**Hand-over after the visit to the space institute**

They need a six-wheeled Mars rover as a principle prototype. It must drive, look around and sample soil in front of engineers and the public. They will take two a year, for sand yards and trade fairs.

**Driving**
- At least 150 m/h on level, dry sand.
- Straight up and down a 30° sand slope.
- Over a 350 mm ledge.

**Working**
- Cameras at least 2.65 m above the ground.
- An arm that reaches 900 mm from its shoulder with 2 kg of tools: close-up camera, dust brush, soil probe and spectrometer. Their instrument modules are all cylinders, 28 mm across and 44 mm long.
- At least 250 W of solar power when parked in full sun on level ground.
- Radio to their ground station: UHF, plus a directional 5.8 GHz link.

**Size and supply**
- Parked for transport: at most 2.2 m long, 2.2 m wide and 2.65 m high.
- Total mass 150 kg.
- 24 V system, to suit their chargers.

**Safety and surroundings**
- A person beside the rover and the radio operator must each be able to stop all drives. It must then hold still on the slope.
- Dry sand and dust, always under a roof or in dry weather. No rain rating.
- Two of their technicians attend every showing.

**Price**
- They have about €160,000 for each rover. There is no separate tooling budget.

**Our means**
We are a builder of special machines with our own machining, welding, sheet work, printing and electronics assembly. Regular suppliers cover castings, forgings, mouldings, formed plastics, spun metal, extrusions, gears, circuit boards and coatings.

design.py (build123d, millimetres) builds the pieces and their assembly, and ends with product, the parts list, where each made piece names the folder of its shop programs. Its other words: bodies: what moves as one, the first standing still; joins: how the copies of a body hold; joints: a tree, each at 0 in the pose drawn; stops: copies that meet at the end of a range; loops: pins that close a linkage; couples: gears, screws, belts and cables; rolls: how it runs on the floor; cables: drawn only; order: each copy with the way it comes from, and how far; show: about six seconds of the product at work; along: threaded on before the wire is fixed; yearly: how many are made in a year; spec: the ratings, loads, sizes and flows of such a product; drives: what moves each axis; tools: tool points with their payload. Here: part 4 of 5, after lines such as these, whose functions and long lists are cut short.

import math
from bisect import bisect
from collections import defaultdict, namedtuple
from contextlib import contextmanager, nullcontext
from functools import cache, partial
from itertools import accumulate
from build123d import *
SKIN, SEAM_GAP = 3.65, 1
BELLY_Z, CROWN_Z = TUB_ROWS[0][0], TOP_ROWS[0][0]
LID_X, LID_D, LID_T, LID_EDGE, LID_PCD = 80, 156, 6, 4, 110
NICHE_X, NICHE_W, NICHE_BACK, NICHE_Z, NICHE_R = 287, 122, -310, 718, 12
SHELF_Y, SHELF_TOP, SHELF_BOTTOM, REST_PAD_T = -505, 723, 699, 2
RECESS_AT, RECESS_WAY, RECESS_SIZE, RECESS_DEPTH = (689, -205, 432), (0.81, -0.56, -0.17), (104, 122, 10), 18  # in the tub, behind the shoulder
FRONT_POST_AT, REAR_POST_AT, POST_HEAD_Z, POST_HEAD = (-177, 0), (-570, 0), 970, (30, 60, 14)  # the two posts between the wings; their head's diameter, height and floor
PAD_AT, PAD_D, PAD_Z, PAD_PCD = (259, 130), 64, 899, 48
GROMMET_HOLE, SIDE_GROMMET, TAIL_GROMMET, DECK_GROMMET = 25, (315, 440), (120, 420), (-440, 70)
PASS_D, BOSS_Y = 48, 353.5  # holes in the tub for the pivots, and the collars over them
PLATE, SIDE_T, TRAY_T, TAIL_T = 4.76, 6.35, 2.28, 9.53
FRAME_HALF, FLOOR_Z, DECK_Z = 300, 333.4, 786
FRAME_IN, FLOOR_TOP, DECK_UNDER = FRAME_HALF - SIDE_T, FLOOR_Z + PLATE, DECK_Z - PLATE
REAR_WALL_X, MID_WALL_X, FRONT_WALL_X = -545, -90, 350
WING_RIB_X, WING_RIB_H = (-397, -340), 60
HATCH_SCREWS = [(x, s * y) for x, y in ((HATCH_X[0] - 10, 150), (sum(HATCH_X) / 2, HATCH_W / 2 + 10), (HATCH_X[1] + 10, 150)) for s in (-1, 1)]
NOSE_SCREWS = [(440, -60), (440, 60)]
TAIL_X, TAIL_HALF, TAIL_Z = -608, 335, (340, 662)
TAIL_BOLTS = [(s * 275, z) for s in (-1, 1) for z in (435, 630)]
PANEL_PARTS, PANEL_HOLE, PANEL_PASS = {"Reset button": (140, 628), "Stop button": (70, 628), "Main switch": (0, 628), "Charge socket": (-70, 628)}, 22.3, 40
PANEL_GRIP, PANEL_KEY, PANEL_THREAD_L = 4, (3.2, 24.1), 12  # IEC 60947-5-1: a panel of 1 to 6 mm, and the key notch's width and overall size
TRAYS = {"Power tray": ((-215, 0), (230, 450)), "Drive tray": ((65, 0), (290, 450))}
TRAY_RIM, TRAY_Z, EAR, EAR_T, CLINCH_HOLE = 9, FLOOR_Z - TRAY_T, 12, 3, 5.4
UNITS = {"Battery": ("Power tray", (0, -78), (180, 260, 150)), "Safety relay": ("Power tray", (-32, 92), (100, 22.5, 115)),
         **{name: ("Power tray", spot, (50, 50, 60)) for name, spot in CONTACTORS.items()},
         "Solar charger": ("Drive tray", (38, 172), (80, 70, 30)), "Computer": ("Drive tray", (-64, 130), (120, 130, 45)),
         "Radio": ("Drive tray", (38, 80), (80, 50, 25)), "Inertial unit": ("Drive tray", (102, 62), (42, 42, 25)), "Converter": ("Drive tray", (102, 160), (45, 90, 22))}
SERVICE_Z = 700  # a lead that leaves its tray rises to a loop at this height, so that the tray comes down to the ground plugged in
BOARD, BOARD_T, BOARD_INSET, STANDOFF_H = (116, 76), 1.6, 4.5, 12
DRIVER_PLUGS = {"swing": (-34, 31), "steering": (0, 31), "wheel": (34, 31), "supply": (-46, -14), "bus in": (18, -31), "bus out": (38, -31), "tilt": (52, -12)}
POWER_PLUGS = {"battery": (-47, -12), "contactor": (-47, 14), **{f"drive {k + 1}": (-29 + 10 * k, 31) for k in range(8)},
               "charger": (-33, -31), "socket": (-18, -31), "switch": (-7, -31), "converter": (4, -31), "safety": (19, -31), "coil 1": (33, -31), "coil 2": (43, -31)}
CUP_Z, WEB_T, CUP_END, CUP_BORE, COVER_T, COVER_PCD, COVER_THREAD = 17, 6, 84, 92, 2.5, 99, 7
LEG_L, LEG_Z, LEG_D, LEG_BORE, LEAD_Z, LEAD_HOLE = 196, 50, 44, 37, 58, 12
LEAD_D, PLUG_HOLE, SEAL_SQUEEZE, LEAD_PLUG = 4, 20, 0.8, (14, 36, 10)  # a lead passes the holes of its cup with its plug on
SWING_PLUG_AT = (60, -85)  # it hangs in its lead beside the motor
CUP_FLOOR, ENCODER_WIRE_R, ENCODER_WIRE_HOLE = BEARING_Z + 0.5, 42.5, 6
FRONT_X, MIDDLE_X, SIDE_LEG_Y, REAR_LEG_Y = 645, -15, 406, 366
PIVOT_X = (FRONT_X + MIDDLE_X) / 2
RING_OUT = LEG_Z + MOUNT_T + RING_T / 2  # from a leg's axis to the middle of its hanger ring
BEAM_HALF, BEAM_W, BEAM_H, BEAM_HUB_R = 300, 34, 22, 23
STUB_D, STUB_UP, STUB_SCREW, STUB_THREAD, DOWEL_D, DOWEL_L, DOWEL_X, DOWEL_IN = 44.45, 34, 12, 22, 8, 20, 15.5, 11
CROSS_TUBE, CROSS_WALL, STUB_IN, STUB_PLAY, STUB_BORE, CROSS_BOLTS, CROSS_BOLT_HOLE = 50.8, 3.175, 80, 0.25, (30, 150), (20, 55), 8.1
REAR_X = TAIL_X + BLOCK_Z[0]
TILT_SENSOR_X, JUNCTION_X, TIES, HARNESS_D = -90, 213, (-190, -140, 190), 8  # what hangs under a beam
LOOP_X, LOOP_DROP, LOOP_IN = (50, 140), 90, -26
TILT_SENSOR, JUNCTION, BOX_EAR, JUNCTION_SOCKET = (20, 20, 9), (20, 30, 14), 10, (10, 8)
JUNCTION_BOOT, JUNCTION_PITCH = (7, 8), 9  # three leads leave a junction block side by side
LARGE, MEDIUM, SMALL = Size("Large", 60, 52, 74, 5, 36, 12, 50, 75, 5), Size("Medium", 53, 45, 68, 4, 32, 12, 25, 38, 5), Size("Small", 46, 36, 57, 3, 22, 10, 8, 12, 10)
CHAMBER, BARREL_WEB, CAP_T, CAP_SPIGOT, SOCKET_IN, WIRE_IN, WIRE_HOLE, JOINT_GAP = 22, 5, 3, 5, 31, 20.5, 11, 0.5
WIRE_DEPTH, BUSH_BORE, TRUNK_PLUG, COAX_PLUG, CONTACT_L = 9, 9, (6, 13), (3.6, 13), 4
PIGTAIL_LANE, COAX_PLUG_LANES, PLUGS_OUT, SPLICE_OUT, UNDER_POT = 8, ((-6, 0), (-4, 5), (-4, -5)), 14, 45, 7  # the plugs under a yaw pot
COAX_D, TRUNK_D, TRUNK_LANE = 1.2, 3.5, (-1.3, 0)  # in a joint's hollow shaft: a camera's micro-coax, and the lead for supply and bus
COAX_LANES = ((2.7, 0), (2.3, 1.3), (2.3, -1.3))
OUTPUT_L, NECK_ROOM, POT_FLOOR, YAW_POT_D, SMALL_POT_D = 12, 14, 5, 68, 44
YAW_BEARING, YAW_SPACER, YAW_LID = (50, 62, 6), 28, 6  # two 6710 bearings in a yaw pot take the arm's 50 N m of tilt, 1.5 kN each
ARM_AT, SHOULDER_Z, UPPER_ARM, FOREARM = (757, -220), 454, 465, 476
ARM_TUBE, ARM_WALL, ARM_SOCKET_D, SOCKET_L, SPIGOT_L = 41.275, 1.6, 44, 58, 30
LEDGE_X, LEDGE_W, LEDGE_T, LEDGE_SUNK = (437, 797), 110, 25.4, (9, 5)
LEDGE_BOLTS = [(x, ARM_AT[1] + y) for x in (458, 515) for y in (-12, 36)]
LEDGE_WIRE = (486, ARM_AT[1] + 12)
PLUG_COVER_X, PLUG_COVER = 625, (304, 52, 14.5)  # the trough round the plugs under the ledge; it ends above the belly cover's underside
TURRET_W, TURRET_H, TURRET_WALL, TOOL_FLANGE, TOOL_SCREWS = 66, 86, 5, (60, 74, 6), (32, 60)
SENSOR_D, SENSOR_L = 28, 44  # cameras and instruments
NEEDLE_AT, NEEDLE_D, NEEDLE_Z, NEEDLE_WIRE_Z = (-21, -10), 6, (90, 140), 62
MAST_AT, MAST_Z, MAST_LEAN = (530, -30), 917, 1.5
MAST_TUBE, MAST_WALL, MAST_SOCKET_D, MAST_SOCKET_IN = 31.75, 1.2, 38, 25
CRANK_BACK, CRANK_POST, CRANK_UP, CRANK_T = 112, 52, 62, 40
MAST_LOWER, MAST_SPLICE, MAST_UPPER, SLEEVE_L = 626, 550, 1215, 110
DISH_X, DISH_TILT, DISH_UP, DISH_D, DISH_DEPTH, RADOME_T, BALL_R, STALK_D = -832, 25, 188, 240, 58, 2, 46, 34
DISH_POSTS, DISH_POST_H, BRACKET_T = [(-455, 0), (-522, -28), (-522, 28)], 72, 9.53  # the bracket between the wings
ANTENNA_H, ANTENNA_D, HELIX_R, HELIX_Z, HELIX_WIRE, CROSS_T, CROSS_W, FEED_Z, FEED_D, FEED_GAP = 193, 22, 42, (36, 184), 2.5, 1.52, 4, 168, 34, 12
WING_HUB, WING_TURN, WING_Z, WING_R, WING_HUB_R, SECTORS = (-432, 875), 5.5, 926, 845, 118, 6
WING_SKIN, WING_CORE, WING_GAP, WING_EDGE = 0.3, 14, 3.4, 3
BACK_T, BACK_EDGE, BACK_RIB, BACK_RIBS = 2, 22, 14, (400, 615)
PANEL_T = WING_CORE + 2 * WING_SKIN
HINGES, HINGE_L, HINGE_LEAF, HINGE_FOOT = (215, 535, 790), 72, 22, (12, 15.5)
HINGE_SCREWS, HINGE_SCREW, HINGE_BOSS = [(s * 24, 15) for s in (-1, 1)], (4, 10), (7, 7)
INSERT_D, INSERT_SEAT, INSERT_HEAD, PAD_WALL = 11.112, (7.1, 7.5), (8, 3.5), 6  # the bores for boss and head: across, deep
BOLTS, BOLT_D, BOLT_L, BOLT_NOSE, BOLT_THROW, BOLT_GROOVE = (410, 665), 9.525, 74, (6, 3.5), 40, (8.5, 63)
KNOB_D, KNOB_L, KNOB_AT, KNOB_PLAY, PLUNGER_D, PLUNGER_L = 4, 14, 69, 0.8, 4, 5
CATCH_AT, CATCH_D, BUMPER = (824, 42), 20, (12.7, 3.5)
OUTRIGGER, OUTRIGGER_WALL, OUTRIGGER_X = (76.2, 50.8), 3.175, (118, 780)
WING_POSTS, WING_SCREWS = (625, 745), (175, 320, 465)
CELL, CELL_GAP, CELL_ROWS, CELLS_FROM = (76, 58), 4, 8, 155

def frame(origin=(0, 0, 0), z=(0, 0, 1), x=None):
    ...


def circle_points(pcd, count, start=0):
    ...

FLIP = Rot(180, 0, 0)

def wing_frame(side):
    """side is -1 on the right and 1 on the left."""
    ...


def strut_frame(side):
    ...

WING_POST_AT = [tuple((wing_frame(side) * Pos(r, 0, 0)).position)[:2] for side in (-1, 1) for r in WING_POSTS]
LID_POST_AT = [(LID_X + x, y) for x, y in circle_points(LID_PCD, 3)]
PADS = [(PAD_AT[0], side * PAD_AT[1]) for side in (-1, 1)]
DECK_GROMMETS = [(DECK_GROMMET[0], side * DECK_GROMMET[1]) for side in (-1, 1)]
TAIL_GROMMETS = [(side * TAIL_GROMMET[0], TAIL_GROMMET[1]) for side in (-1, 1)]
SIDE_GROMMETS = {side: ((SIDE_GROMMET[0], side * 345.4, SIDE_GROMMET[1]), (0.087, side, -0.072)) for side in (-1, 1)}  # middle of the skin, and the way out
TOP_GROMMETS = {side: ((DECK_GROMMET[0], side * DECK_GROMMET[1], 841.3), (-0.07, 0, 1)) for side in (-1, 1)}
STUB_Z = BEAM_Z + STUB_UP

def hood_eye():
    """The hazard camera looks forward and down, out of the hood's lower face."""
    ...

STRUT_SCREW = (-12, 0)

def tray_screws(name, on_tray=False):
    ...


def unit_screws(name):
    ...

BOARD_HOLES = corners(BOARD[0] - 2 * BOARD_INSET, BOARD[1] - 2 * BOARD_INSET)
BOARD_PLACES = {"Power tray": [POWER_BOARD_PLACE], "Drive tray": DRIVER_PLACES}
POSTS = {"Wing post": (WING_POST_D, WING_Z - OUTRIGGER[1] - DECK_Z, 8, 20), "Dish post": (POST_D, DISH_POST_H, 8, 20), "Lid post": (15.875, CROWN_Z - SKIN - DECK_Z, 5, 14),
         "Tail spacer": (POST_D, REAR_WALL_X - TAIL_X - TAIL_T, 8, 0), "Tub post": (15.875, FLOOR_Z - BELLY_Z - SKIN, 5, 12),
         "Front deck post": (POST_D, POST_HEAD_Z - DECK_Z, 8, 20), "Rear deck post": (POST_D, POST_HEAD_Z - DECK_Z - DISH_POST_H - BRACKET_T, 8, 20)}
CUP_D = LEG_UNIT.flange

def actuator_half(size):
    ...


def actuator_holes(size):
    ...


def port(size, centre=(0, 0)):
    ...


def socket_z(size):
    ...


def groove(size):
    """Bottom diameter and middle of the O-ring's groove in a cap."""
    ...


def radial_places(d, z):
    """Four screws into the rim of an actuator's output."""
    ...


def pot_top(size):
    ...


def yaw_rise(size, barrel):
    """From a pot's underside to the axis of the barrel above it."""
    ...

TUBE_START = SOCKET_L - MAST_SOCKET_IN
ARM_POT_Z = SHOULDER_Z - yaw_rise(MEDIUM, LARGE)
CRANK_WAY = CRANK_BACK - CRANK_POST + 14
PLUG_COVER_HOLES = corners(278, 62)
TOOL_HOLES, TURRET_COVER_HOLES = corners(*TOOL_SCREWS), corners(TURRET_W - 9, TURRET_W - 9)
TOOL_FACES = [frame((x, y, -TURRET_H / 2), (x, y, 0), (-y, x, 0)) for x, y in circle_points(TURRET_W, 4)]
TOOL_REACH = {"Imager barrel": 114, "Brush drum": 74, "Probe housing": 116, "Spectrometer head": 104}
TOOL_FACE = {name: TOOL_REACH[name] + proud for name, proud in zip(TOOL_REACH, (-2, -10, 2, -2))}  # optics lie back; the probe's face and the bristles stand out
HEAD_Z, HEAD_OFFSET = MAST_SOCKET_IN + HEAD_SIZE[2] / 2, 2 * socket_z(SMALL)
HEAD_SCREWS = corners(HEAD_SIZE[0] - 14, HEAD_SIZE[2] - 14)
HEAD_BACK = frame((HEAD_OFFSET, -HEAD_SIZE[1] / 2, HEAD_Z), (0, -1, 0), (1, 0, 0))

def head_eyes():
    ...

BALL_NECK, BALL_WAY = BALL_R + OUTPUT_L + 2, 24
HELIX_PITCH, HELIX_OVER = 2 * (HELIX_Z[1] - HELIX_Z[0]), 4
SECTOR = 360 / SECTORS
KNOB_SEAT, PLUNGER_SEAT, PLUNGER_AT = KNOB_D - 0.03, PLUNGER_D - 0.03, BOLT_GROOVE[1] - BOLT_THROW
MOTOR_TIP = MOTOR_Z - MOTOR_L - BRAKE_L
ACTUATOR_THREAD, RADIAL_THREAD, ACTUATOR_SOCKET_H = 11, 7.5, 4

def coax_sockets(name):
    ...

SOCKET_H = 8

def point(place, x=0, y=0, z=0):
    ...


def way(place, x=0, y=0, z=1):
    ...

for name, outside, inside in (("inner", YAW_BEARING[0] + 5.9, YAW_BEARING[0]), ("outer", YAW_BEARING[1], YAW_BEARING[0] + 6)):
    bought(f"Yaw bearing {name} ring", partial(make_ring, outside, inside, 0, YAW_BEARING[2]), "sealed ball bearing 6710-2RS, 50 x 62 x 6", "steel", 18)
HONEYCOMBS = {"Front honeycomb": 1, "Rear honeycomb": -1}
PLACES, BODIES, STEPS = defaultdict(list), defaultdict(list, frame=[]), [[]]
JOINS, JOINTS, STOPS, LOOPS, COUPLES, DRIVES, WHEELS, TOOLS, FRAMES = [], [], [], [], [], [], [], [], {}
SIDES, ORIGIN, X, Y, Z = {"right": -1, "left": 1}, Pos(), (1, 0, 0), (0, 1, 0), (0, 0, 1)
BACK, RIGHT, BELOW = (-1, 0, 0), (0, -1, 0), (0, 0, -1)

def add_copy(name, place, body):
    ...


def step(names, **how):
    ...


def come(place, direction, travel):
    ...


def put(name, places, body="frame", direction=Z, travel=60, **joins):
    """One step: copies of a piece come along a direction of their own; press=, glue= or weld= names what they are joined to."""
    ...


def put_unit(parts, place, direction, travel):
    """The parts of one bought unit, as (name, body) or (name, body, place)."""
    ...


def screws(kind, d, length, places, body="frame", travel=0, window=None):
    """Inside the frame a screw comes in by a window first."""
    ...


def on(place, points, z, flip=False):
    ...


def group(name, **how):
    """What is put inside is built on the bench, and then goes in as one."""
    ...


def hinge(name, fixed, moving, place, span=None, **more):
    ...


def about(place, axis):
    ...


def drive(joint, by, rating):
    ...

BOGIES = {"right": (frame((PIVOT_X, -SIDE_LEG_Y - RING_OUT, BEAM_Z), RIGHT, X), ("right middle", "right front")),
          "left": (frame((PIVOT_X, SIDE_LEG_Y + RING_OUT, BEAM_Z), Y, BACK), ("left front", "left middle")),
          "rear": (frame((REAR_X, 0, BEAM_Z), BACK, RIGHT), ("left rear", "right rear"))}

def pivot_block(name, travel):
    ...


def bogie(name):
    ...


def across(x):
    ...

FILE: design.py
def welded_frame():
    floor = put("Frame floor", Pos(0, 0, FLOOR_Z))
    middle, front = put("Middle bulkhead", across(MID_WALL_X), direction=Y, weld=floor), put("Front bulkhead", across(FRONT_WALL_X), direction=Y, weld=floor)
    sides = [put("Frame side", frame((0, y, 0), RIGHT, X), direction=d, weld=[floor, middle, front]) for y, d in ((-FRAME_IN, Z), (FRAME_HALF, BELOW))]
    rear = put("Rear bulkhead", across(REAR_WALL_X), direction=BELOW, weld=sides)
    put("Cross tube", frame((PIVOT_X, 0, STUB_Z), Y, BACK), travel=2 * FRAME_HALF + 10, weld=sides)
    ribs = [put("Wing rib", across(x) * Pos(0, DECK_UNDER), direction=Y, travel=70, weld=sides) for x in WING_RIB_X]
    deck = put("Frame deck", Pos(0, 0, DECK_UNDER), weld=[rear, middle, front, *sides, *ribs])
    put("Ledge rib", frame((FRONT_WALL_X + PLATE, -245, FLOOR_TOP), RIGHT, X), direction=X, travel=240, weld=[floor, front])
    put("Gusset", frame((FRONT_WALL_X + PLATE, -150, FLOOR_TOP), RIGHT, X), direction=X, travel=240, weld=[floor, front])
    put("Gusset", frame((FRONT_WALL_X + PLATE, 0, DECK_UNDER), Y, X), direction=X, travel=240, weld=[deck, front])
    put("Lead bush", Pos(*LEDGE_WIRE, FLOOR_TOP), direction=BELOW, travel=10, press=floor)
    put("Lead bush", on(ORIGIN, [MAST_AT, port(MEDIUM, MAST_AT), *PADS], DECK_Z), travel=10, press=deck)
    put("Grommet", on(ORIGIN, DECK_GROMMETS, DECK_Z - PLATE / 2), travel=20, snap=deck)
    put("Grommet", on(across(REAR_WALL_X), TAIL_GROMMETS, PLATE / 2), travel=20, snap=rear)
    for plate, side in zip(sides, SIDES.values()):
        put("Side grommet", frame((SIDE_GROMMET[0], side * (FRAME_HALF - SIDE_T / 2), SIDE_GROMMET[1]), (0, side, 0)), travel=20, snap=plate)


def trays():
    for name, ((x, y), _) in TRAYS.items():
        place = Pos(x, y, TRAY_Z)
        with group(name, **come(place, BELOW, 220)):
            tray = put(name, place)
            for board in on(place, BOARD_PLACES[name], 0):
                put("Standoff", on(board, BOARD_HOLES, 0), direction=BELOW, travel=15, press=tray)
                FRAMES.setdefault(name, []).append(board * Pos(0, 0, STANDOFF_H + BOARD_T))
                put("Driver board" if name == "Drive tray" else "Power board", board * Pos(0, 0, STANDOFF_H), travel=20)
                screws("ISO7380", 3, 6, on(board, BOARD_HOLES, STANDOFF_H + BOARD_T))
            for unit, (holder, spot, _) in UNITS.items():
                if holder == name:
                    FRAMES[unit] = place * Pos(*spot, TRAY_T)
                    put("Clinch nut", on(place, unit_screws(unit), 0, True), travel=10, press=tray)
                    put(unit.split(",")[0], FRAMES[unit], travel=160)
                    screws("ISO4762", 4, 8, on(place, unit_screws(unit), TRAY_T + EAR_T))
        screws("ISO4762", 4, 8, on(place, tray_screws(name, True), 0, True))
    put("Belly cover", Pos(0, 0, BELLY_Z - TRAY_T), direction=BELOW, travel=10)
    screws("ISO7380", 5, 16, on(ORIGIN, HATCH_SCREWS, BELLY_Z - TRAY_T, True))


def underbody():
    put("Tub post", on(ORIGIN, HATCH_SCREWS + NOSE_SCREWS, BELLY_Z + SKIN), direction=BELOW, travel=10)
    for spots, window in ((HATCH_SCREWS, [[20, 0, 0], [0, -620, 0]]), (NOSE_SCREWS, [[200, 0, 0]])):
        screws("ISO4762", 5, 12, on(ORIGIN, spots, FLOOR_TOP), travel=70, window=window)
    tub = put("Tub", ORIGIN, direction=BELOW, travel=420)
    screws("ISO7380", 5, 12, on(ORIGIN, NOSE_SCREWS, BELLY_Z, True))
    put("Arm recess", ORIGIN, direction=RECESS_WAY, glue=tub)
    put("Arm ledge", ORIGIN, direction=BELOW)
    screws("ISO4762", 8, 30, on(ORIGIN, LEDGE_BOLTS, FLOOR_Z - LEDGE_T + LEDGE_SUNK[0], True))
    put("Nut", on(ORIGIN, LEDGE_BOLTS, FLOOR_TOP), travel=15)
    for name, side in SIDES.items():
        foot = BOGIES[name][0] * Pos(0, STUB_UP, FRAME_HALF - SIDE_LEG_Y - RING_OUT)
        put("Grommet", frame(*SIDE_GROMMETS[side]), travel=20, snap=tub)
        stub = put("Pivot stub", foot * Pos(0, 0, -STUB_IN), travel=STUB_IN + 70)
        for z in CROSS_BOLTS:
            bolt = foot * frame((0, 0, -z), Y)
            screws("ISO4762", 8, 65, on(bolt, [(0, 0)], CROSS_TUBE / 2), travel=70)
            step([add_copy("Nut", bolt * Pos(0, 0, -CROSS_TUBE / 2) * FLIP, "frame")], path=[[0, 0, -25], [-200, -side * 100, 0], [0, 0, 450]])
        put("Pivot boss", foot * Pos(0, 0, BOSS_Y - FRAME_HALF), travel=90, glue=stub)
        pivot_block(name, 20)
    tail = across(TAIL_X)
    put("Tail spacer", on(tail, TAIL_BOLTS, TAIL_T), direction=BELOW, travel=70)
    with group("tail", **come(tail, BELOW, 70)):
        plate = put("Tail plate", tail)
        pivot_block("rear", 20)
        put("Tail nut", tail * Pos(0, STUB_Z, TAIL_T), travel=25)
        for name, spot in PANEL_PARTS.items():
            FRAMES[name] = tail * Pos(*spot) * FLIP
            put(name, FRAMES[name])
            put("Panel nut", FRAMES[name] * Pos(0, 0, -PANEL_GRIP), direction=BELOW, travel=50)
        put("Thick grommet", on(tail, TAIL_GROMMETS, TAIL_T / 2), travel=25, snap=plate)
    screws("ISO4762", 8, 80, on(tail, TAIL_BOLTS, 0, True))
    for y, z in TAIL_BOLTS:
        step([add_copy("Nut", across(REAR_WALL_X) * Pos(y, z, PLATE), "frame")], path=[[30, 0, 0], [40, -y / 4, 0], [0, 0, 450]])


def deck():
    for name, spots, window in (("Wing post", WING_POST_AT, [0, -620, 0]), ("Dish post", DISH_POSTS, [-150, 0, 0]), ("Lid post", LID_POST_AT, [0, -400, 0]),
                                ("Front deck post", [FRONT_POST_AT], [0, -400, 0])):
        put(name, on(ORIGIN, spots, DECK_Z), travel=10)
        screws("ISO4762", POSTS[name][2], 16 if name == "Lid post" else 20, on(ORIGIN, spots, DECK_UNDER, True), travel=90, window=[window])
    yaw_pot("mast yaw", MEDIUM, "Yaw pot", Pos(*MAST_AT, DECK_Z), "frame", "mast base", PLATE, 20, coaxes=3)


def upper_body():
    """The top shell stands on the seam's strip; nine screws hold it, through the lid and through the struts and pads that are bonded into it."""
    put("Seam strip", ORIGIN, travel=400, glue="Tub-1")
    top = put("Top shell", ORIGIN, travel=350)
    put("Lid", Pos(LID_X, 0, CROWN_Z), travel=10)
    screws("ISO10642", 5, 20, on(ORIGIN, LID_POST_AT, CROWN_Z + LID_T))
    put("Mast collar", ORIGIN, travel=100, glue=top)
    rest = put("Arm rest", ORIGIN, direction=RIGHT, travel=80, glue=top)
    put("Rest pad", Pos(NICHE_X, SHELF_Y + 62, SHELF_TOP), travel=10, glue=rest)
    with group("nose", **come(ORIGIN, X, 100)):
        hood = put("Nose hood", ORIGIN, glue=top)
        put("Camera", hood_eye(), glue=hood)
    put("Nose plate", ORIGIN, direction=X, travel=200, glue=top)
    for side in SIDES.values():
        put("Grommet", frame(*TOP_GROMMETS[side]), travel=20, snap=top)
        put("Wing strut", strut_frame(side), travel=90, glue=top)
        screws("ISO4762", 5, 16, on(strut_frame(side), [STRUT_SCREW], DECK_Z + 10))


def antennas():
    for spot in PADS:
        put("Antenna pad", Pos(*spot, DECK_Z), travel=130, glue="Top shell-1")
        screws("ISO4762", 5, 10, on(Pos(*spot), circle_points(PAD_PCD / 2, 2), DECK_Z + 5))
        foot = Pos(*spot, PAD_Z)
        post = put("Antenna post", foot, travel=10)
        screws("TAPPING", 2.9, 22, on(foot, circle_points(PAD_PCD, 3), 12))
        cross = put("Antenna cross", foot * Pos(0, 0, HELIX_Z[0]), travel=ANTENNA_H, glue=post)
        feed = put("Helix feed", foot, travel=15, glue=post)
        quarters = [foot * Rot(0, 0, 90 * k) for k in range(4)]
        arms = [put("Feed arm", quarter * Pos(0, 0, HELIX_Z[1]), direction=X, travel=15, solder=feed) for quarter in quarters]
        start = Pos(0, 0, HELIX_Z[0] + CROSS_T / 2 - HELIX_OVER) * Rot(0, 0, 180 - 360 * HELIX_OVER / HELIX_PITCH)
        wires = [add_copy("Helix wire", quarter * start, "frame") for quarter in quarters]
        step(wires, **come(foot, Z, ANTENNA_H))
        JOINS.extend([wire, other, "solder"] for wire, feed_arm in zip(wires, arms) for other in (cross, feed_arm))


# ---------------------------------------------------------------- arm, mast and dish
ACTUATORS, ARM_OUT = {}, {"shoulder": 70}


def actuator(joint, size, kind, place, case_body, output_body, output_place=None):
    name = f"{size.name} {kind} actuator"
    ACTUATORS[joint] = put_unit([(f"{name} case", case_body), (f"{name} output", output_body, output_place or place)], place, Z, 2 * actuator_half(size) + 5)
    drive(joint, ACTUATORS[joint], size)


def yaw_pot(joint, size, name, base, pot_body, neck_body, under, length, neck=None, coaxes=0, level=False, sunk=0):
    """A pot with its actuator, screwed down through what it stands on. Where the body is close, the neck goes on the actuator first.
    Bearings are pressed in on the bench, by their outer rings, with the pot's floor on the anvil.
    The plugs of pigtail, trunk and coaxes hang in the open under it, or lie level there."""
    with group(f"{joint} pot", **come(base, Z, 20)) if size is MEDIUM else nullcontext():
        pot = put(name, base, pot_body, travel=20)
        if size is MEDIUM:
            width, upper = YAW_BEARING[2], base * Pos(0, 0, pot_top(size) - YAW_BEARING[2])
            for seat in (upper * Pos(0, 0, -YAW_SPACER - width), upper):
                if seat is upper:
                    put("Yaw spacer", upper * Pos(0, 0, -YAW_SPACER), pot_body, travel=45)
                outer, _ = put_unit([("Yaw bearing outer ring", pot_body), ("Yaw bearing inner ring", neck_body)], seat, Z, 45)
                JOINS.append([outer, pot, "press"])
    with group(f"{joint} drive", **come(base, Z, 80)) if neck else nullcontext():
        actuator(joint, size, "yaw", base * Pos(0, 0, POT_FLOOR + actuator_half(size)), pot_body, neck_body)
        if neck:
            yaw_neck(size, base, neck_body, *neck)
    screws("ISO4762", size.screw, length, on(base, actuator_holes(size), sunk - under, True), pot_body)
    run = base * (frame((port(size)[0] - 12, -PIGTAIL_LANE, -under - UNDER_POT), BACK, Y) if level else frame((0, 0, -under - 12), BELOW, BACK))
    plugs = [("Trunk plug", (0, 0)), ("Trunk plug", (PIGTAIL_LANE, 0)), *(("Coax plug", lane) for lane in COAX_PLUG_LANES[:coaxes])]
    step([add_copy(plug, run * Pos(*lane, PLUGS_OUT), pot_body) for plug, lane in plugs], **come(base, BELOW, 80))
    FRAMES[joint, "plug"] = size, pot_body, run, under
    return pot


def neck_screws(size, base, body):
    screws("ISO7380", size.screw, 10, [base * p for p in radial_places(size.case + 8, POT_FLOOR + 2 * actuator_half(size) - OUTPUT_L / 2)], body)


def yaw_neck(size, base, body, joint, barrel_size, colour, pair, fitting):
    with group(body, **come(base, Z, 65)):
        neck = barrel(joint, 0, barrel_size, colour, pair, body, fitting)
    # The bare journal slides into the inner rings by hand; medium-strength anaerobic retaining compound, with activator, fills its play
    JOINS.extend([ring, neck, "glue"] for ring in BODIES[body] if ring.startswith("Yaw bearing"))
    neck_screws(size, base, body)


def socket(barrel, size):
    """Where a link leaves a barrel, z along the link."""
    return barrel * frame((0, 0, socket_z(size)), X, Y)


def barrel_pair(size, centre, axis, fixed_way, moving_way):
    """The two barrels of a pitch joint, from the point where the fixed link meets its axis."""
    seam = Vector(centre) + Vector(axis) * socket_z(size)
    return frame(seam, -Vector(axis), fixed_way), frame(seam, axis, moving_way)


BARRELS = {}


def barrel(joint, end, size, colour, pair, body, fitting, place=None):
    """A barrel with the socket, neck or crank that is welded on it."""
    drum = put(f"{size.name} barrel, {colour}", pair[end], body)
    BARRELS[joint, end] = drum, colour
    fitting = put(fitting, place or socket(pair[end], size), body, X if place else Z, 40, weld=drum)
    bush = add_copy("Barrel bush", pair[end] * frame((size.barrel / 2 - 0.6, 0, size.half - WIRE_IN), X), body)
    step([bush], path=[[4.5 * v for v in way(pair[end], *BACK)], [30 * v for v in way(pair[end])]])
    JOINS.append([bush, drum, "press"])
    return fitting


def chamber_way(size, lane):
    """A lead's way in a barrel: over the hollow shaft, through the bush, and into the link."""
    (y, z), r = lane, size.barrel / 2
    return [(-3 - z, y, size.half - 7.5 + z), (r + 1, y, size.half - WIRE_IN - 0.5 + z), (r + NECK_ROOM, y, socket_z(size) + 1.5 + z)]


@contextmanager
def pitch_joint(joint, size, pair, fixed, moving, axis, span, **more):
    """The actuator goes into the fixed barrel, the link that is built inside this block over its output, and a cap into each end."""
    def close(end, body):
        screws("ISO4762", size.screw, 14 if size is LARGE else 12, on(pair[end], actuator_holes(size), actuator_half(size) + BARREL_WEB), body)
        if end and size is not SMALL:
            start, stop, _ = map(Vector, chamber_way(size, TRUNK_LANE))
            FRAMES[joint, "plug"] = pair[end] * frame(stop, stop - start, Y) * Pos(0, 0, -TRUNK_PLUG[1] - 1)
            step([add_copy("Trunk plug", FRAMES[joint, "plug"], body)], **come(pair[end], Z, 30))
        with group(f"{joint} cap {end + 1}", **come(pair[end], Z, 10)):
            put(f"{size.name} cap, {BARRELS[joint, end][1]}", pair[end], body)
            ring = put(f"{size.name} O-ring", pair[end] * Pos(0, 0, groove(size)[1]), body, BELOW, 10)
        JOINS.append([ring, BARRELS[joint, end][0], "press"])
    actuator(joint, size, "pitch", pair[0] * FLIP, fixed, moving, pair[1])
    close(0, fixed)
    with group(moving, **come(pair[1], Z, size.half)):
        yield
    close(1, moving)
    hinge(joint, fixed, moving, about(pair[1], axis), span, **more)
    FRAMES[joint] = (size, fixed, moving, *pair)


def tube_link(body, tube, start, joint, size, colour, pair, fitting, glued_to):
    """A tube, glued at one end, and the next joint's fixed barrel glued on the other."""
    tube = put(tube, start, body, glue=glued_to)
    with group(f"{joint} barrel", **come(start, Z, 50)):
        JOINS.append([barrel(joint, 0, size, colour, pair, body, fitting), tube, "glue"])


def arm():
    base = Pos(*ARM_AT, ARM_POT_Z)
    shoulder = barrel_pair(LARGE, (*ARM_AT, SHOULDER_Z), RIGHT, BELOW, Z)
    elbow = barrel_pair(MEDIUM, point(socket(shoulder[1], LARGE), z=UPPER_ARM), RIGHT, BELOW, BACK)
    wrist = barrel_pair(SMALL, point(socket(elbow[1], MEDIUM), z=FOREARM), RIGHT, X, BELOW)
    turret = Pos(*point(socket(wrist[1], SMALL), z=yaw_rise(SMALL, SMALL)))
    yaw_pot("arm yaw", MEDIUM, "Yaw pot", base, "frame", "arm base", ARM_POT_Z - FLOOR_Z + LEDGE_T, 25, ("shoulder", LARGE, "beige", shoulder, "Yaw neck"), 1, True, LEDGE_SUNK[1])
    under = Pos(PLUG_COVER_X, ARM_AT[1], FLOOR_Z - LEDGE_T)
    put("Plug cover", under, direction=BELOW, travel=20)
    screws("ISO10642", 3, 8, on(under, PLUG_COVER_HOLES, -COVER_T, True))
    hinge("arm yaw", "frame", "arm base", base, (-58, 122), after={"shoulder": 20, "elbow": 90})  # half a turn, beginning where the barrel nears the tub
    with pitch_joint("shoulder", LARGE, shoulder, "arm base", "upper arm", Y, (0, 130)):
        root = barrel("shoulder", 1, LARGE, "beige", shoulder, "upper arm", "Large arm socket")
        tube_link("upper arm", "Upper arm tube", socket(shoulder[1], LARGE) * Pos(0, 0, SOCKET_L), "elbow", MEDIUM, "beige", elbow, "Medium arm socket", root)
    with pitch_joint("elbow", MEDIUM, elbow, "upper arm", "forearm", Y, (0, 160)):
        root = barrel("elbow", 1, MEDIUM, "beige", elbow, "forearm", "Medium arm socket")
        tube_link("forearm", "Forearm tube", socket(elbow[1], MEDIUM) * Pos(0, 0, SOCKET_L), "wrist", SMALL, "beige", wrist, "Small arm socket", root)
    with pitch_joint("wrist", SMALL, wrist, "forearm", "hand", Y, (-60, 120), after=ARM_OUT):
        barrel("wrist", 1, SMALL, "beige", wrist, "hand", "Small neck, beige")
        with group("turret", **come(turret, BELOW, 20)):
            block = put("Turret block", turret, "turret")
            put("Lead bush", turret, "turret", travel=10, press=block)
            put("Port bush", turret * Pos(*port(SMALL)), "turret", travel=10, press=block)
            yaw_pot("turret", SMALL, "Small pot", turret, "turret", "hand", TURRET_WALL, 20, coaxes=1)
            for face, name, instrument in zip(TOOL_FACES, TOOL_REACH, ("Camera", "Dust brush", "Contact probe", "Spectrometer")):
                housing = put(name, turret * face, "turret", travel=15)
                screws("ISO7380", 3, 10, on(turret * face, TOOL_HOLES, TOOL_FLANGE[2]), "turret")
                seat = turret * face * Pos(0, 0, TOOL_FACE[name])
                module = put_unit([(instrument, "turret")] + [("Brush head", "brush")] * (instrument == "Dust brush"), seat, Z, 60)
                JOINS.append([module[0], housing, "glue"])
                if instrument == "Dust brush":
                    brush = seat, module
                if instrument == "Contact probe":
                    put("Probe needle", turret * face * Pos(*NEEDLE_AT), "turret", glue=housing)
            put("Turret cover", turret * Pos(0, 0, -TURRET_H), "turret", BELOW, 20)
            screws("ISO10642", 3, 8, on(turret, TURRET_COVER_HOLES, -TURRET_H - COVER_T, True), "turret")
        neck_screws(SMALL, turret, "hand")
    hinge("turret", "hand", "turret", turret, (-170, 170), after=ARM_OUT)
    hinge("brush", "turret", "brush", brush[0])
    DRIVES.append({"joint": "brush", "by": brush[1], "rated": 0.1, "peak": 0.25, "speed": 1800})
    TOOLS.append({"on": block, "at": point(turret, z=-TURRET_H / 2), "payload_kg": 2})

def mast():
    base = Pos(*MAST_AT, DECK_Z)
    pitch = barrel_pair(LARGE, (*MAST_AT, MAST_Z), Y, BELOW, BACK)
    crank = pitch[1] * Pos(0, 0, socket_z(LARGE))
    elbow = barrel_pair(MEDIUM, point(crank, MAST_LOWER, CRANK_UP), RIGHT, X, way(Rot(0, -MAST_LEAN, 0)))
    pole = Pos(*point(socket(elbow[1], MEDIUM))) * Rot(0, -MAST_LEAN, 0)
    pan = pole * Pos(0, 0, MAST_UPPER)
    tilt = barrel_pair(SMALL, point(pan, z=yaw_rise(SMALL, SMALL)), Y, way(pole, *BELOW), way(pole))
    head = frame(point(socket(tilt[1], SMALL), z=TUBE_START), way(pole), RIGHT)
    yaw_neck(MEDIUM, base, "mast base", "mast pitch", LARGE, "black", pitch, "Yaw neck")
    hinge("mast yaw", "frame", "mast base", base, (-90, 90), after={"mast pitch": 90, "mast elbow": -90})
    with pitch_joint("mast pitch", LARGE, pitch, "mast base", "lower mast", Y, (0, 90)):
        root = barrel("mast pitch", 1, LARGE, "black", pitch, "lower mast", "Mast crank", crank)
        tube_link("lower mast", "Lower mast tube", crank * frame((CRANK_BACK - MAST_SOCKET_IN, CRANK_UP, 0), X), "mast elbow", MEDIUM, "black", elbow, "Medium mast socket", root)
    with pitch_joint("mast elbow", MEDIUM, elbow, "lower mast", "upper mast", Y, (-90, 10), after={"mast pitch": 90}):
        root = barrel("mast elbow", 1, MEDIUM, "black", elbow, "upper mast", "Medium mast socket")
        tube = put("Middle mast tube", pole * Pos(0, 0, TUBE_START), "upper mast", glue=root)
        sleeve = put("Mast sleeve", pole * Pos(0, 0, MAST_SPLICE), "upper mast", glue=tube)
        put("Upper mast tube", pole * Pos(0, 0, MAST_SPLICE + 2), "upper mast", glue=sleeve)
        with group("pan drive", **come(pan, Z, 40)):
            yaw_pot("head pan", SMALL, "Pan pot", pan, "upper mast", "head base", 0, 12)
        screws("TAPPING", 2.9, 9.5, [pan * p for p in radial_places(MAST_SOCKET_D, -MAST_SOCKET_IN / 2)], "upper mast")
    yaw_neck(SMALL, pan, "head base", "head tilt", SMALL, "black", tilt, "Small neck, black")
    hinge("head pan", "upper mast", "head base", pan, (-170, 170))
    with pitch_joint("head tilt", SMALL, tilt, "head base", "head", Y, (-60, 60)):
        root = barrel("head tilt", 1, SMALL, "black", tilt, "head", "Small mast socket")
        case = put("Head case", head, "head", glue=root)
        put("Camera", [head * eye for eye in head_eyes()], "head", glue=case)
        put("Head cover", head * HEAD_BACK, "head", travel=10)
        screws("TAPPING", 2.9, 13, on(head * HEAD_BACK, HEAD_SCREWS, CROSS_T), "head")
    FRAMES["head"] = head


def dish():
    shelf = DECK_Z + DISH_POST_H
    base = Pos(DISH_X, 0, shelf + BRACKET_T)
    centre, look = point(base, z=POT_FLOOR + 2 * actuator_half(SMALL) - OUTPUT_L + BALL_NECK), Rot(0, -DISH_TILT, 0)
    halves = frame(centre, Y, BELOW), frame(centre, RIGHT, way(look))
    drum = frame(point(halves[1], DISH_UP), way(look, *X), way(look))
    with group("dish bracket", **come(base, Z, 20)):
        put("Dish bracket", Pos(0, 0, shelf))
        put("Rear deck post", Pos(*REAR_POST_AT, shelf + BRACKET_T), travel=10)
        screws("ISO4762", 8, 25, on(ORIGIN, [REAR_POST_AT], shelf, True))
        yaw_pot("dish azimuth", SMALL, "Small pot", base, "frame", "dish base", BRACKET_T, 25, coaxes=1, level=True)
    screws("ISO7380", 8, 25, on(ORIGIN, DISH_POSTS, shelf + BRACKET_T))
    put("Post head", on(ORIGIN, [FRONT_POST_AT, REAR_POST_AT], POST_HEAD_Z), travel=10)
    screws("ISO4762", 8, 30, on(ORIGIN, [FRONT_POST_AT, REAR_POST_AT], POST_HEAD_Z + POST_HEAD[2]))
    put("Ball foot", halves[0], "dish base", BACK, 20)
    neck_screws(SMALL, base, "dish base")
    actuator("dish elevation", SMALL, "pitch", halves[0] * FLIP, "dish base", "dish", halves[1])
    stalk = put("Ball stalk", halves[1], "dish")
    for half, body in zip(halves, ("dish base", "dish")):
        screws("ISO4762", 3, 12, on(half, actuator_holes(SMALL), actuator_half(SMALL) + 4), body)
    bowl = put("Dish drum", drum, "dish", X, 30, glue=stalk)
    put("Dish feed", drum * Pos(0, 0, 3 - DISH_DEPTH / 2), "dish", glue=bowl)
    put("Radome", drum * Pos(0, 0, DISH_DEPTH / 2 - RADOME_T), "dish", travel=10, glue=bowl)
    hinge("dish azimuth", "frame", "dish base", base, (-170, 170))
    hinge("dish elevation", "dish base", "dish", about(halves[1], RIGHT), (-DISH_TILT, 90 - DISH_TILT))
    FRAMES["dish"] = (*halves, drum)


# ---------------------------------------------------------------- wings
OPEN_FIRST = {1: (2,), 3: (2, 1), 4: (5,)}  # what a fold needs open to swing through from the stack; a whole wing is spread in the order 2, 1, 3, 4, 5


def fold_places(side, k, places):
    """Frames on the pin of fold k, with y toward the panels. Odd folds lie at the stack's front edge."""
    edge = side * (1 if k % 2 else -1)
    return [wing_frame(side) * Rot(0, 0, edge * SECTOR / 2) * Pos(r, 0, k * (PANEL_T + WING_GAP) - WING_GAP / 2) * Rot(0, 0, 90 + 90 * edge) for r in places]


def core_places(side, k, fold, places):
    """The same frames on the edge of that fold, at the middle of panel k's thickness."""
    return [pin * Pos(0, 0, (k - fold + 0.5) * (PANEL_T + WING_GAP)) for pin in fold_places(side, fold, places)]


def insert_places(side, fold, up):
    """On the core's face, in the panel over (1) or under (-1) a fold."""
    return [place for pin in fold_places(side, fold, HINGES) for place in on(pin, HINGE_SCREWS, up * (WING_GAP / 2 + WING_SKIN), up < 0)]


def hinge_screws(side, fold, up, body):
    screws("ISO7380", *HINGE_SCREW, [place * Pos(0, 0, WING_CORE - INSERT_HEAD[1]) for place in insert_places(side, fold, up)], body)


def wing_bolt(joint, place, body, skin):
    with group(joint, **come(place, BELOW, 30)):
        housing = put("Bolt housing", place, body, glue=skin)
        bolt = put("Wing bolt", place * frame(z=Y, x=Z), joint, travel=BOLT_L + 5)
        knob = put("Bolt knob", place * Pos(0, KNOB_AT, -KNOB_D), joint, travel=20, press=bolt)
        plunger = put("Spring plunger", place * frame((BOLT_D / 2, PLUNGER_AT, 0), X), body, travel=10, press=housing)
    JOINTS.append({"name": joint, "type": "slide", "on": body, "moves": joint, "at": point(place), "axis": way(place, *RIGHT), "range": [0, BOLT_THROW], "holds_by": [plunger, bolt]})
    STOPS.extend({"joint": joint, "at": end, "between": [knob, housing]} for end in (0, BOLT_THROW))
    return housing


def bolt_names(name, k):
    """The bolts of panel k lock fold k; those of the root close the ring."""
    return [f"{name} {f'fold {k}' if k else 'closing'} bolt {n + 1}" for n in range(len(BOLTS))]


def panel(name, side, k, body, next_body):
    """A sandwich with its inserts, magnets, bolts or keepers and cells, and the hinges of the next fold."""
    level, parts = wing_frame(side) * Pos(0, 0, k * (PANEL_T + WING_GAP)), {}

    def layer(z, thickness):
        return level * (Pos(0, 0, z) if side > 0 else Pos(0, 0, z + thickness) * FLIP)

    def catch(fold, z):
        """It lies across the panel from its fold."""
        return core_places(side, k, fold + 1, CATCH_AT[:1])[0] * Pos(0, CATCH_AT[1], z)
    lower = parts["lower"] = put("Wing skin" if k % 2 else "Latch skin" if k else "Root skin", layer(0, WING_SKIN), body)
    up, middle = (0, 0, side), layer(WING_SKIN, WING_CORE)
    filling = [put(piece, middle, body, up, 20, glue=lower) for piece in ("Wing core", *HONEYCOMBS)]
    for fold, over in ((k, 1), (k + 1, -1)):
        if 0 < fold < SECTORS:
            put("Hinge insert", insert_places(side, fold, over), body, (0, 0, over), 20, glue=filling[0])
            put("Stow magnet", catch(fold, -WING_CORE / 2), body, travel=20, glue=filling[0])
    for joint, place in zip(bolt_names(name, k), core_places(side, k, 0, BOLTS)):
        seat = place * Pos(0, WING_EDGE) * Rot(0, 180, 0)
        filling.append(put("Keeper", seat, body, BELOW, 20, glue=lower) if k % 2 else wing_bolt(joint, seat, body, lower))
    parts["core"], upper = filling[0], put("Wing skin", layer(WING_SKIN + WING_CORE, WING_SKIN), body, up, 10, glue=filling)
    put("Cell array", level * (FLIP if k % 2 else Pos(0, 0, PANEL_T)), body, travel=10, glue=lower if k % 2 else upper)
    if k == SECTORS - 1:
        put("Back frame", layer(PANEL_T, BACK_T), body, up, 10, glue=upper)
        return parts
    parts["bumper"] = put("Stow bumper", catch(k + 1, PANEL_T / 2), body, travel=10, glue=upper)
    parts["leaves"], parts["flaps"] = zip(*(put_unit([("Hinge leaf", body), ("Hinge flap", next_body, pin * Rot(0, 180, 0))], pin, Z, 20) for pin in fold_places(side, k + 1, HINGES)))
    JOINS.extend([leaf, upper, "glue"] for leaf in parts["leaves"])
    hinge_screws(side, k + 1, -1, body)
    return parts


def wing(name, side):
    hub, bodies = wing_frame(side), ["frame", *(f"{name} panel {k + 2}" for k in range(SECTORS))]
    with group(f"{name} outrigger", **come(hub, Z, 20)):
        tube = put("Outrigger", hub)
        put("Hub bowl", hub, direction=BACK, glue=tube)
    screws("ISO4762", 8, 16, on(hub, [(r, 0) for r in WING_POSTS], OUTRIGGER_WALL - OUTRIGGER[1]))
    panels = []
    for k in range(SECTORS):
        with group(f"{name} panel {k + 1}", **come(hub, Z, 20)):
            panels.append(panel(name, side, k, *bodies[k:k + 2]))
        if not k:
            screws("TAPPING", 4.8, 16, on(hub, [(r, 0) for r in WING_SCREWS], -OUTRIGGER_WALL, True))
            continue
        (inner, outer), pins, fold = panels[-2:], fold_places(side, k, HINGES), f"{name} fold {k}"
        JOINS.extend([flap, outer["lower"], "glue"] for flap in inner["flaps"])
        hinge_screws(side, k, 1, bodies[k])
        first = (ARM_OUT if name == "right" and k != 2 else {}) | {f"{name} fold {n}": 180 for n in OPEN_FIRST.get(k, ())}
        more = {"after": first} if first else {}
        hinge(fold, bodies[k - 1], bodies[k], about(pins[0], way(pins[0], *X)), (0, 180), **more)
        STOPS.extend({"joint": fold, "at": angle, "between": [inner["leaves"][0], other]} for angle, other in ((0, inner["flaps"][0]), (180, outer["core"])))


welded_frame()
deck()
underbody()
trays()
for name in BOGIES:
    bogie(name)
upper_body()
dish()
mast()
antennas()
arm()
for name, side in SIDES.items():
    wing(name, side)


CABLES, LEGS = [], [corner for _, legs in BOGIES.values() for corner in legs]
PAIR = ((3.5, -1.25), (2.5, 1.75))  # a supply lead and a bus lead side by side: diameter and lane
DROP_D, SPLICE = 2, 2  # the branch to an actuator's socket, and how far behind the actuator it leaves that lead
GREEN, DARK, RED = "#2c4a2a rubber", "black rubber", "#8a3a2a rubber"


def route(body, place, *points):
    return [(body, (place * Pos(*p)).position) for p in points]


def inside(*points):
    return route("frame", ORIGIN, *points)


def cable(d, stops, finish=DARK):
    """Straight runs from stop to stop, with a bend at each."""
    def entry(body, place, heading):
        return [body, [round(v, 2) + 0 for v in place], [round(v, 4) + 0 for v in heading]]
    runs = [b - a for (_, a), (_, b) in zip(stops, stops[1:])]
    wanted = [0, *(4 * d * math.tan(math.radians(a.get_angle(b)) / 2) + 1 for a, b in zip(runs, runs[1:])), 0]
    share = [min(1, 0.98 * run.length / max(a + b, 1)) for run, a, b in zip(runs, wanted, wanted[1:])]
    through = [entry(*stops[0], runs[0].normalized())]
    for k in range(1, len(runs)):
        (body, corner), back = stops[k], wanted[k] * min(share[k - 1], share[k])
        through += [entry(body, corner + run.normalized() * s * back, run.normalized()) for s, run in ((-1, runs[k - 1]), (1, runs[k]))]
    CABLES.append({"d": d, "finish": finish, "through": [*through, entry(*stops[-1], runs[-1].normalized())]})


def plug(board, name, z):
    """From a plug on a board straight up to the height z."""
    x, y, top = point(board, *(DRIVER_PLUGS | POWER_PLUGS)[name])
    return inside((x, y, top + 1), (x, y, z))


def terminal(unit, end, z, aside=0):
    length, _, height = UNITS[unit][2]
    x, y, top = point(FRAMES[unit], end * length / 4, aside, height + SOCKET_H)
    return inside((x, y, top), (x, y, z))


def coax(unit, k, z):
    x, y, top = point(FRAMES[unit], *coax_sockets(unit)[k], UNITS[unit][2][2] + SOCKET_H)
    return inside((x, y, top), (x, y, z))


def link(d, start, end, *via, finish=DARK):
    cable(d, start + inside(*via) + end[::-1], finish)


def leg_wiring(name, s, corner, board):
    """The leads hang free from the junction block to their seals, with a bow for each joint's range.
    All cores are thin-wall PTFE: a lead has two of 0.34 mm2 and eight of 0.08, and a harness holds three such sets and the tilt sensor's four."""
    pivot, (swing, steering, _), beam = BOGIES[name][0], FRAMES[corner], f"{name} beam"
    hanger, thigh, knuckle = (f"{corner} {part}" for part in ("hanger", "leg", "knuckle"))
    side, under, box = SIDES[corner.split()[0]], -(BEAM_H + HARNESS_D) / 2, s * JUNCTION_X
    if name == "rear":
        y, z = side * TAIL_GROMMET[0], TAIL_GROMMET[1]
        way_out = inside((-70, y, 560), (-440, y, 560), (-470, y, z), (REAR_X + 8, y, z), (REAR_X + 8, y / 3, z - 40))
        along = [(s * 20, under - 35, 8), (s * 55, under, 15), (s * 115, under, 15), (s * 150, under, 0)]
    else:
        front = "front" in corner
        (x, z), lane = SIDE_GROMMET, 4.2 if front else -4.2
        ahead, (near, far), low = s if front else -s, LOOP_X, lane - LOOP_DROP
        way_out = inside((250, side * 130, z + lane + 40), (x, side * 215, z + lane), (x, side * 400, z + lane))
        along = [(ahead * (near + lane), -55, LOOP_IN), (ahead * (near + 25), low, LOOP_IN), (ahead * (far - lane), low, LOOP_IN)]
        along += [(s * (far - lane), under, 0)] if front else [(ahead * (far - lane), under - 14, -14), (0, under - 22, 0), (s * 55, under - 4, 14), (s * 125, under, 14), (s * 160, under, 0)]
    cable(HARNESS_D, plug(board, "steering", SERVICE_Z) + way_out + route(beam, pivot, *along, (box - s * (JUNCTION[0] / 2 + BOX_EAR), under, 0)), GREEN)
    for branch in ("swing", "wheel", "tilt")[:3 if s < 0 else 2]:
        cable(LEAD_D, plug(board, branch, 375) + plug(board, "steering", 405)[1:])
    boots = -BEAM_H / 2 - JUNCTION[2] - JUNCTION_BOOT[1]
    drop = [route(beam, pivot, (box, boots, k * JUNCTION_PITCH), (box - s * 6, boots - 28, 16 * k)) for k in (1, -1, 0)]
    near, inboard = -s, [(-s * 80, 20, CUP_END + 20)] if name == "rear" else []
    ahead, behind = (route(hanger, FRAMES[corner, "plug"], (0, end * LEAD_PLUG[1] / 2, 0), (0, end * reach, 0)) for end, reach in ((1, 34), (-1, SWING_PLUG_AT[1] - MOTOR_TIP + 22)))
    cable(LEAD_D, drop[0] + route(hanger, swing, *inboard, (near * 90, 15, -40)) + ahead[::-1], RED)
    cable(LEAD_D, behind + route(hanger, swing, (0, 0, MOTOR_TIP - 22), (0, 0, MOTOR_TIP)), RED)
    mouth, inlet = (0, -CUP_D / 2 - 22, LEAD_Z), (0, -LEAD_PLUG[1] / 2, LEAD_Z)
    if name == "rear":
        cable(LEAD_D, drop[1] + route(hanger, swing, (0, 30, CUP_END + 60), (0, 0, CUP_END + 30)) + route(thigh, swing, (0, 0, LEAD_Z + LEAD_PLUG[2] / 2)), RED)
    else:
        cable(LEAD_D, drop[1] + route(hanger, swing, (near * 92, 25, 75), (near * 75, -50, 70)) + route(thigh, swing, mouth, inlet), RED)
    cable(LEAD_D, drop[2] + route(hanger, swing, (near * 100, 55, 70)) + route(thigh, swing, (near * 30, 110, LEG_Z + 30), (0, 135, LEG_Z + 28))
          + route(thigh, steering, (0, -70, -27), (0, -102, 10)) + route(knuckle, steering, (0, -102, LEAD_Z), inlet), RED)
    for body, cup in ((thigh, swing), (knuckle, steering)):
        cable(LEAD_D, route(body, cup, (0, LEAD_PLUG[1] / 2, LEAD_Z), (0, LEG_L + MOTOR_TIP, LEAD_Z)), RED)
        cable(1.5, route(body, cup, (ENCODER_WIRE_R + 1.5, 0, CUP_FLOOR), (ENCODER_WIRE_R, 0, LEAD_Z), (LEAD_PLUG[0] / 2, 0, LEAD_Z)))


def barrel_wiring(joint, lane):
    """The way into a pitch joint's hollow shaft, and the way on; the fourth stop is the splice of the actuator's branch."""
    size, fixed, moving, *pair = FRAMES[joint]
    y, z = lane
    ways = [route(body, barrel, *chamber_way(size, lane)) for body, barrel in zip((fixed, moving), pair)]
    if joint == "mast pitch":
        ways[1] += route(moving, pair[1] * Pos(0, 0, socket_z(size)), (CRANK_WAY - y, y, z), (CRANK_WAY - y, CRANK_UP + y, z))
    return ways[0][::-1] + route(fixed, pair[0], (-z, y, actuator_half(size) + SPLICE)) + ways[1]


def actuator_drop(size, body, back, reach, splice):
    """From the lead that passes an actuator to its socket; back lies on its back face, with z pointing away."""
    x, y = port(size)
    cable(DROP_D, splice + route(body, back, (0, 0, reach), (x, y, reach), (x, y, ACTUATOR_SOCKET_H)))


def trunk(start, joints):
    """The lead for supply and bus, from splice to plug and on to the next splice. Gives its way on from the last one."""
    for joint in joints:
        (size, fixed, moving, barrel, _), stops = FRAMES[joint], barrel_wiring(joint, TRUNK_LANE)
        cable(TRUNK_D, start + stops[:4])
        start = stops[3:]
        actuator_drop(size, fixed, barrel * Pos(0, 0, actuator_half(size)), BARREL_WEB + 9, start[:1])
        if (joint, "plug") in FRAMES:
            near, far = route(moving, FRAMES[joint, "plug"], *((0, 0, s * CONTACT_L / 2) for s in (-1, 1)))
            cable(TRUNK_D, [*start[:2], near])
            start = [far, *start[2:]]
    return start


def pot_ways(joint, mouth, lane):
    """Both sides of a plug under a yaw pot: from the plug up to a mouth in the pot's floor, and from the plug away."""
    _, body, run, under = FRAMES[joint, "plug"]
    near, far = (PLUGS_OUT + s * CONTACT_L / 2 for s in (-1, 1))
    return (route(body, run, (*lane, near), (*lane, 2)) + route(body, FRAMES[joint], (*mouth, -under - UNDER_POT), (*mouth, POT_FLOOR - ACTUATOR_SOCKET_H)),
            route(body, run, (*lane, far), (*lane, PLUGS_OUT + TRUNK_PLUG[1])))


def pot_drop(joint):
    """A yaw actuator's pigtail and the trunk are plugged into one splice. Gives that splice, and the trunk's way from its plug into the pot."""
    size, body, run, _ = FRAMES[joint, "plug"]
    splice, (pigtail, branch), (way_up, stub) = route(body, run, (0, 0, SPLICE_OUT)), pot_ways(joint, port(size), (PIGTAIL_LANE, 0)), pot_ways(joint, (0, 0), (0, 0))
    cable(DROP_D, pigtail)
    cable(DROP_D, branch + splice)
    cable(TRUNK_D, stub[:1] + splice)
    return splice, way_up


def pot_coax(joint, k=0):
    return pot_ways(joint, COAX_LANES[k], COAX_PLUG_LANES[k])


def arm_wiring(power, last_driver):
    joints, turret, below = ("shoulder", "elbow", "wrist"), FRAMES["turret"], FLOOR_Z - LEDGE_T - UNDER_POT

    def to_foot(x, y):
        return route("frame", Pos(x, y), (250, -60, 465), (420, -90, 465), (*LEDGE_WIRE, 440), (*LEDGE_WIRE, below + x))

    def to_tool(k, name):
        return route("turret", turret * TOOL_FACES[k], (0, 0, -2 * TURRET_WALL), (0, 0, TOOL_FACE[name] - SENSOR_L))
    (first, way_up), (last, way_down) = pot_drop("arm yaw"), pot_drop("turret")
    for (d, lane), source in zip(PAIR, (plug(power, "drive 7", SERVICE_Z) + inside((-60, 0, 540)), plug(last_driver, "bus out", SERVICE_Z))):
        cable(d, source + to_foot(0, lane) + first)
    cable(TRUNK_D, trunk(way_up, joints) + way_down[::-1])
    (way_up, feed), (way_down, pigtail) = pot_coax("arm yaw"), pot_coax("turret")
    cable(COAX_D, coax("Computer", 3, SERVICE_Z) + to_foot(-2.2, 0.9) + feed[::-1])
    cable(COAX_D, way_up + [stop for joint in joints for stop in barrel_wiring(joint, COAX_LANES[0])] + way_down[::-1])
    cable(COAX_D, pigtail + to_tool(0, "Imager barrel"))
    for k, name in list(enumerate(TOOL_REACH))[1:]:
        cable(DROP_D, last + to_tool(k, name))
    cable(1.5, route("turret", turret * TOOL_FACES[2], (*NEEDLE_AT, NEEDLE_Z[0]), (*NEEDLE_AT, NEEDLE_WIRE_Z), (-4, -2, NEEDLE_WIRE_Z), (-4, -2, TOOL_FACE["Probe housing"] - SENSOR_L)))


def mast_wiring(power):
    head = FRAMES["head"]

    def to_foot(x, y):
        return route("frame", Pos(x, y), (40, MAST_AT[1], 565 - x), (*MAST_AT, 565 - x))

    def through(lane):
        pan = route("upper mast", FRAMES["head pan"], (lane[0] + 3, lane[1], -SPLICE_OUT), (*lane, 0), (*lane, POT_FLOOR + 5))
        return barrel_wiring("mast pitch", lane) + barrel_wiring("mast elbow", lane) + pan + barrel_wiring("head tilt", lane)
    (first, way_up), (last, way_on) = pot_drop("mast yaw"), pot_drop("head pan")
    for (d, lane), source in zip(PAIR, (plug(power, "drive 8", SERVICE_Z), terminal("Computer", -1, SERVICE_Z, -4))):
        cable(d, source + to_foot(0, lane) + first)
    cable(TRUNK_D, trunk(way_up, ("mast pitch", "mast elbow")) + last)
    trunk(way_on, ["head tilt"])
    for k, (lane, eye) in enumerate(zip(COAX_LANES, head_eyes())):
        way_up, feed = pot_coax("mast yaw", k)
        cable(COAX_D, coax("Computer", k, SERVICE_Z) + to_foot(-COAX_PLUG_LANES[k][0], COAX_PLUG_LANES[k][1]) + feed[::-1])
        cable(COAX_D, way_up + through(lane) + route("head", head, (*lane, HEAD_Z - 22), (lane[0], -22, HEAD_Z - 14)) + route("head", head * eye, (0, 0, -SENSOR_L - 30), (0, 0, -SENSOR_L)))


def up_to_deck(side, lane):
    x, y = DECK_GROMMET[0] + lane, side * DECK_GROMMET[1]
    return inside((-150, y, 600 + 2 * lane), (x, y, 600 + 2 * lane), (x, y, 856))


def dish_wiring(power):
    """The radio's coax runs beside the trunk through the azimuth shaft, and alone through the elevation shaft to the feed."""
    (foot, stalk, drum), web, shelf = FRAMES["dish"], actuator_half(SMALL), DECK_Z + DISH_POST_H - UNDER_POT

    def in_ball(body, half, y):
        return route(body, half, (BALL_R + 6, y, 0), (32, y, 8), (BALL_WAY, y, web - 9), (BALL_WAY, y, web + 7.5), (0, y, web + 10))
    (splice, way_up), (coax_up, feed) = pot_drop("dish azimuth"), pot_coax("dish azimuth")
    for d, side, lane, y, source, end in ((2, -1, 4, -14, coax("Radio", 2, SERVICE_Z), feed[::-1]), (2.5, 1, 0, -7, terminal("Computer", -1, SERVICE_Z, -2), splice),
                                          (3.5, 1, 4, -3, plug(power, "drive 8", SERVICE_Z), splice)):
        cable(d, source + up_to_deck(side, lane) + inside((-560, side * 60, shelf), (-620, y, shelf)) + end)
    mouth = route("dish base", foot, (0, 1.3, web + SPLICE))
    cable(TRUNK_D, way_up + in_ball("dish base", foot, 1.3) + mouth)
    actuator_drop(SMALL, "dish base", foot * Pos(0, 0, web), 10, mouth)
    cable(2, coax_up + in_ball("dish base", foot, -2) + in_ball("dish", stalk, 0)[::-1] + route("dish", drum, (-DISH_D / 2 + 25, 0, 0), (-60, 0, 0), (-60, 0, 15 - DISH_DEPTH / 2)))


def wing_wiring(name, side):
    """A round cable through the outrigger to the hub, and flat jumpers from one panel's cells to the next: plus, minus, and across the odd folds the link of a series pair."""
    hub, middle = wing_frame(side), -OUTRIGGER[1] / 2 - 3

    def on_cells(k, *points):
        z = k * (PANEL_T + WING_GAP) + (-0.6 if k % 2 else PANEL_T + 0.6)
        return route(f"{name} panel {k + 1}" if k else "frame", hub, *((x, y, z) for x, y in points))
    splice = route("frame", hub, (60, -side * 22, middle))
    cable(4, terminal("Solar charger", -1, SERVICE_Z, 3 * side) + up_to_deck(side, -4)[:2] + inside((DECK_GROMMET[0] - 4, side * DECK_GROMMET[1], 880))
          + route("frame", hub, (OUTRIGGER_X[1] + 35, -side * 22, middle), (OUTRIGGER_X[1] - 20, -side * 22, middle)) + splice)
    cable(1, splice + on_cells(0, (45, -side * 22), (CELLS_FROM, -side * 22)))
    for k in range(1, SECTORS):
        edge = side * (1 if k % 2 else -1)
        cable(1, on_cells(k - 1, (CELLS_FROM, edge * 22), (135, edge * 24), (92, edge * 47)) + on_cells(k, (62, edge * 30), (90, edge * 8), (CELLS_FROM, edge * 8)))
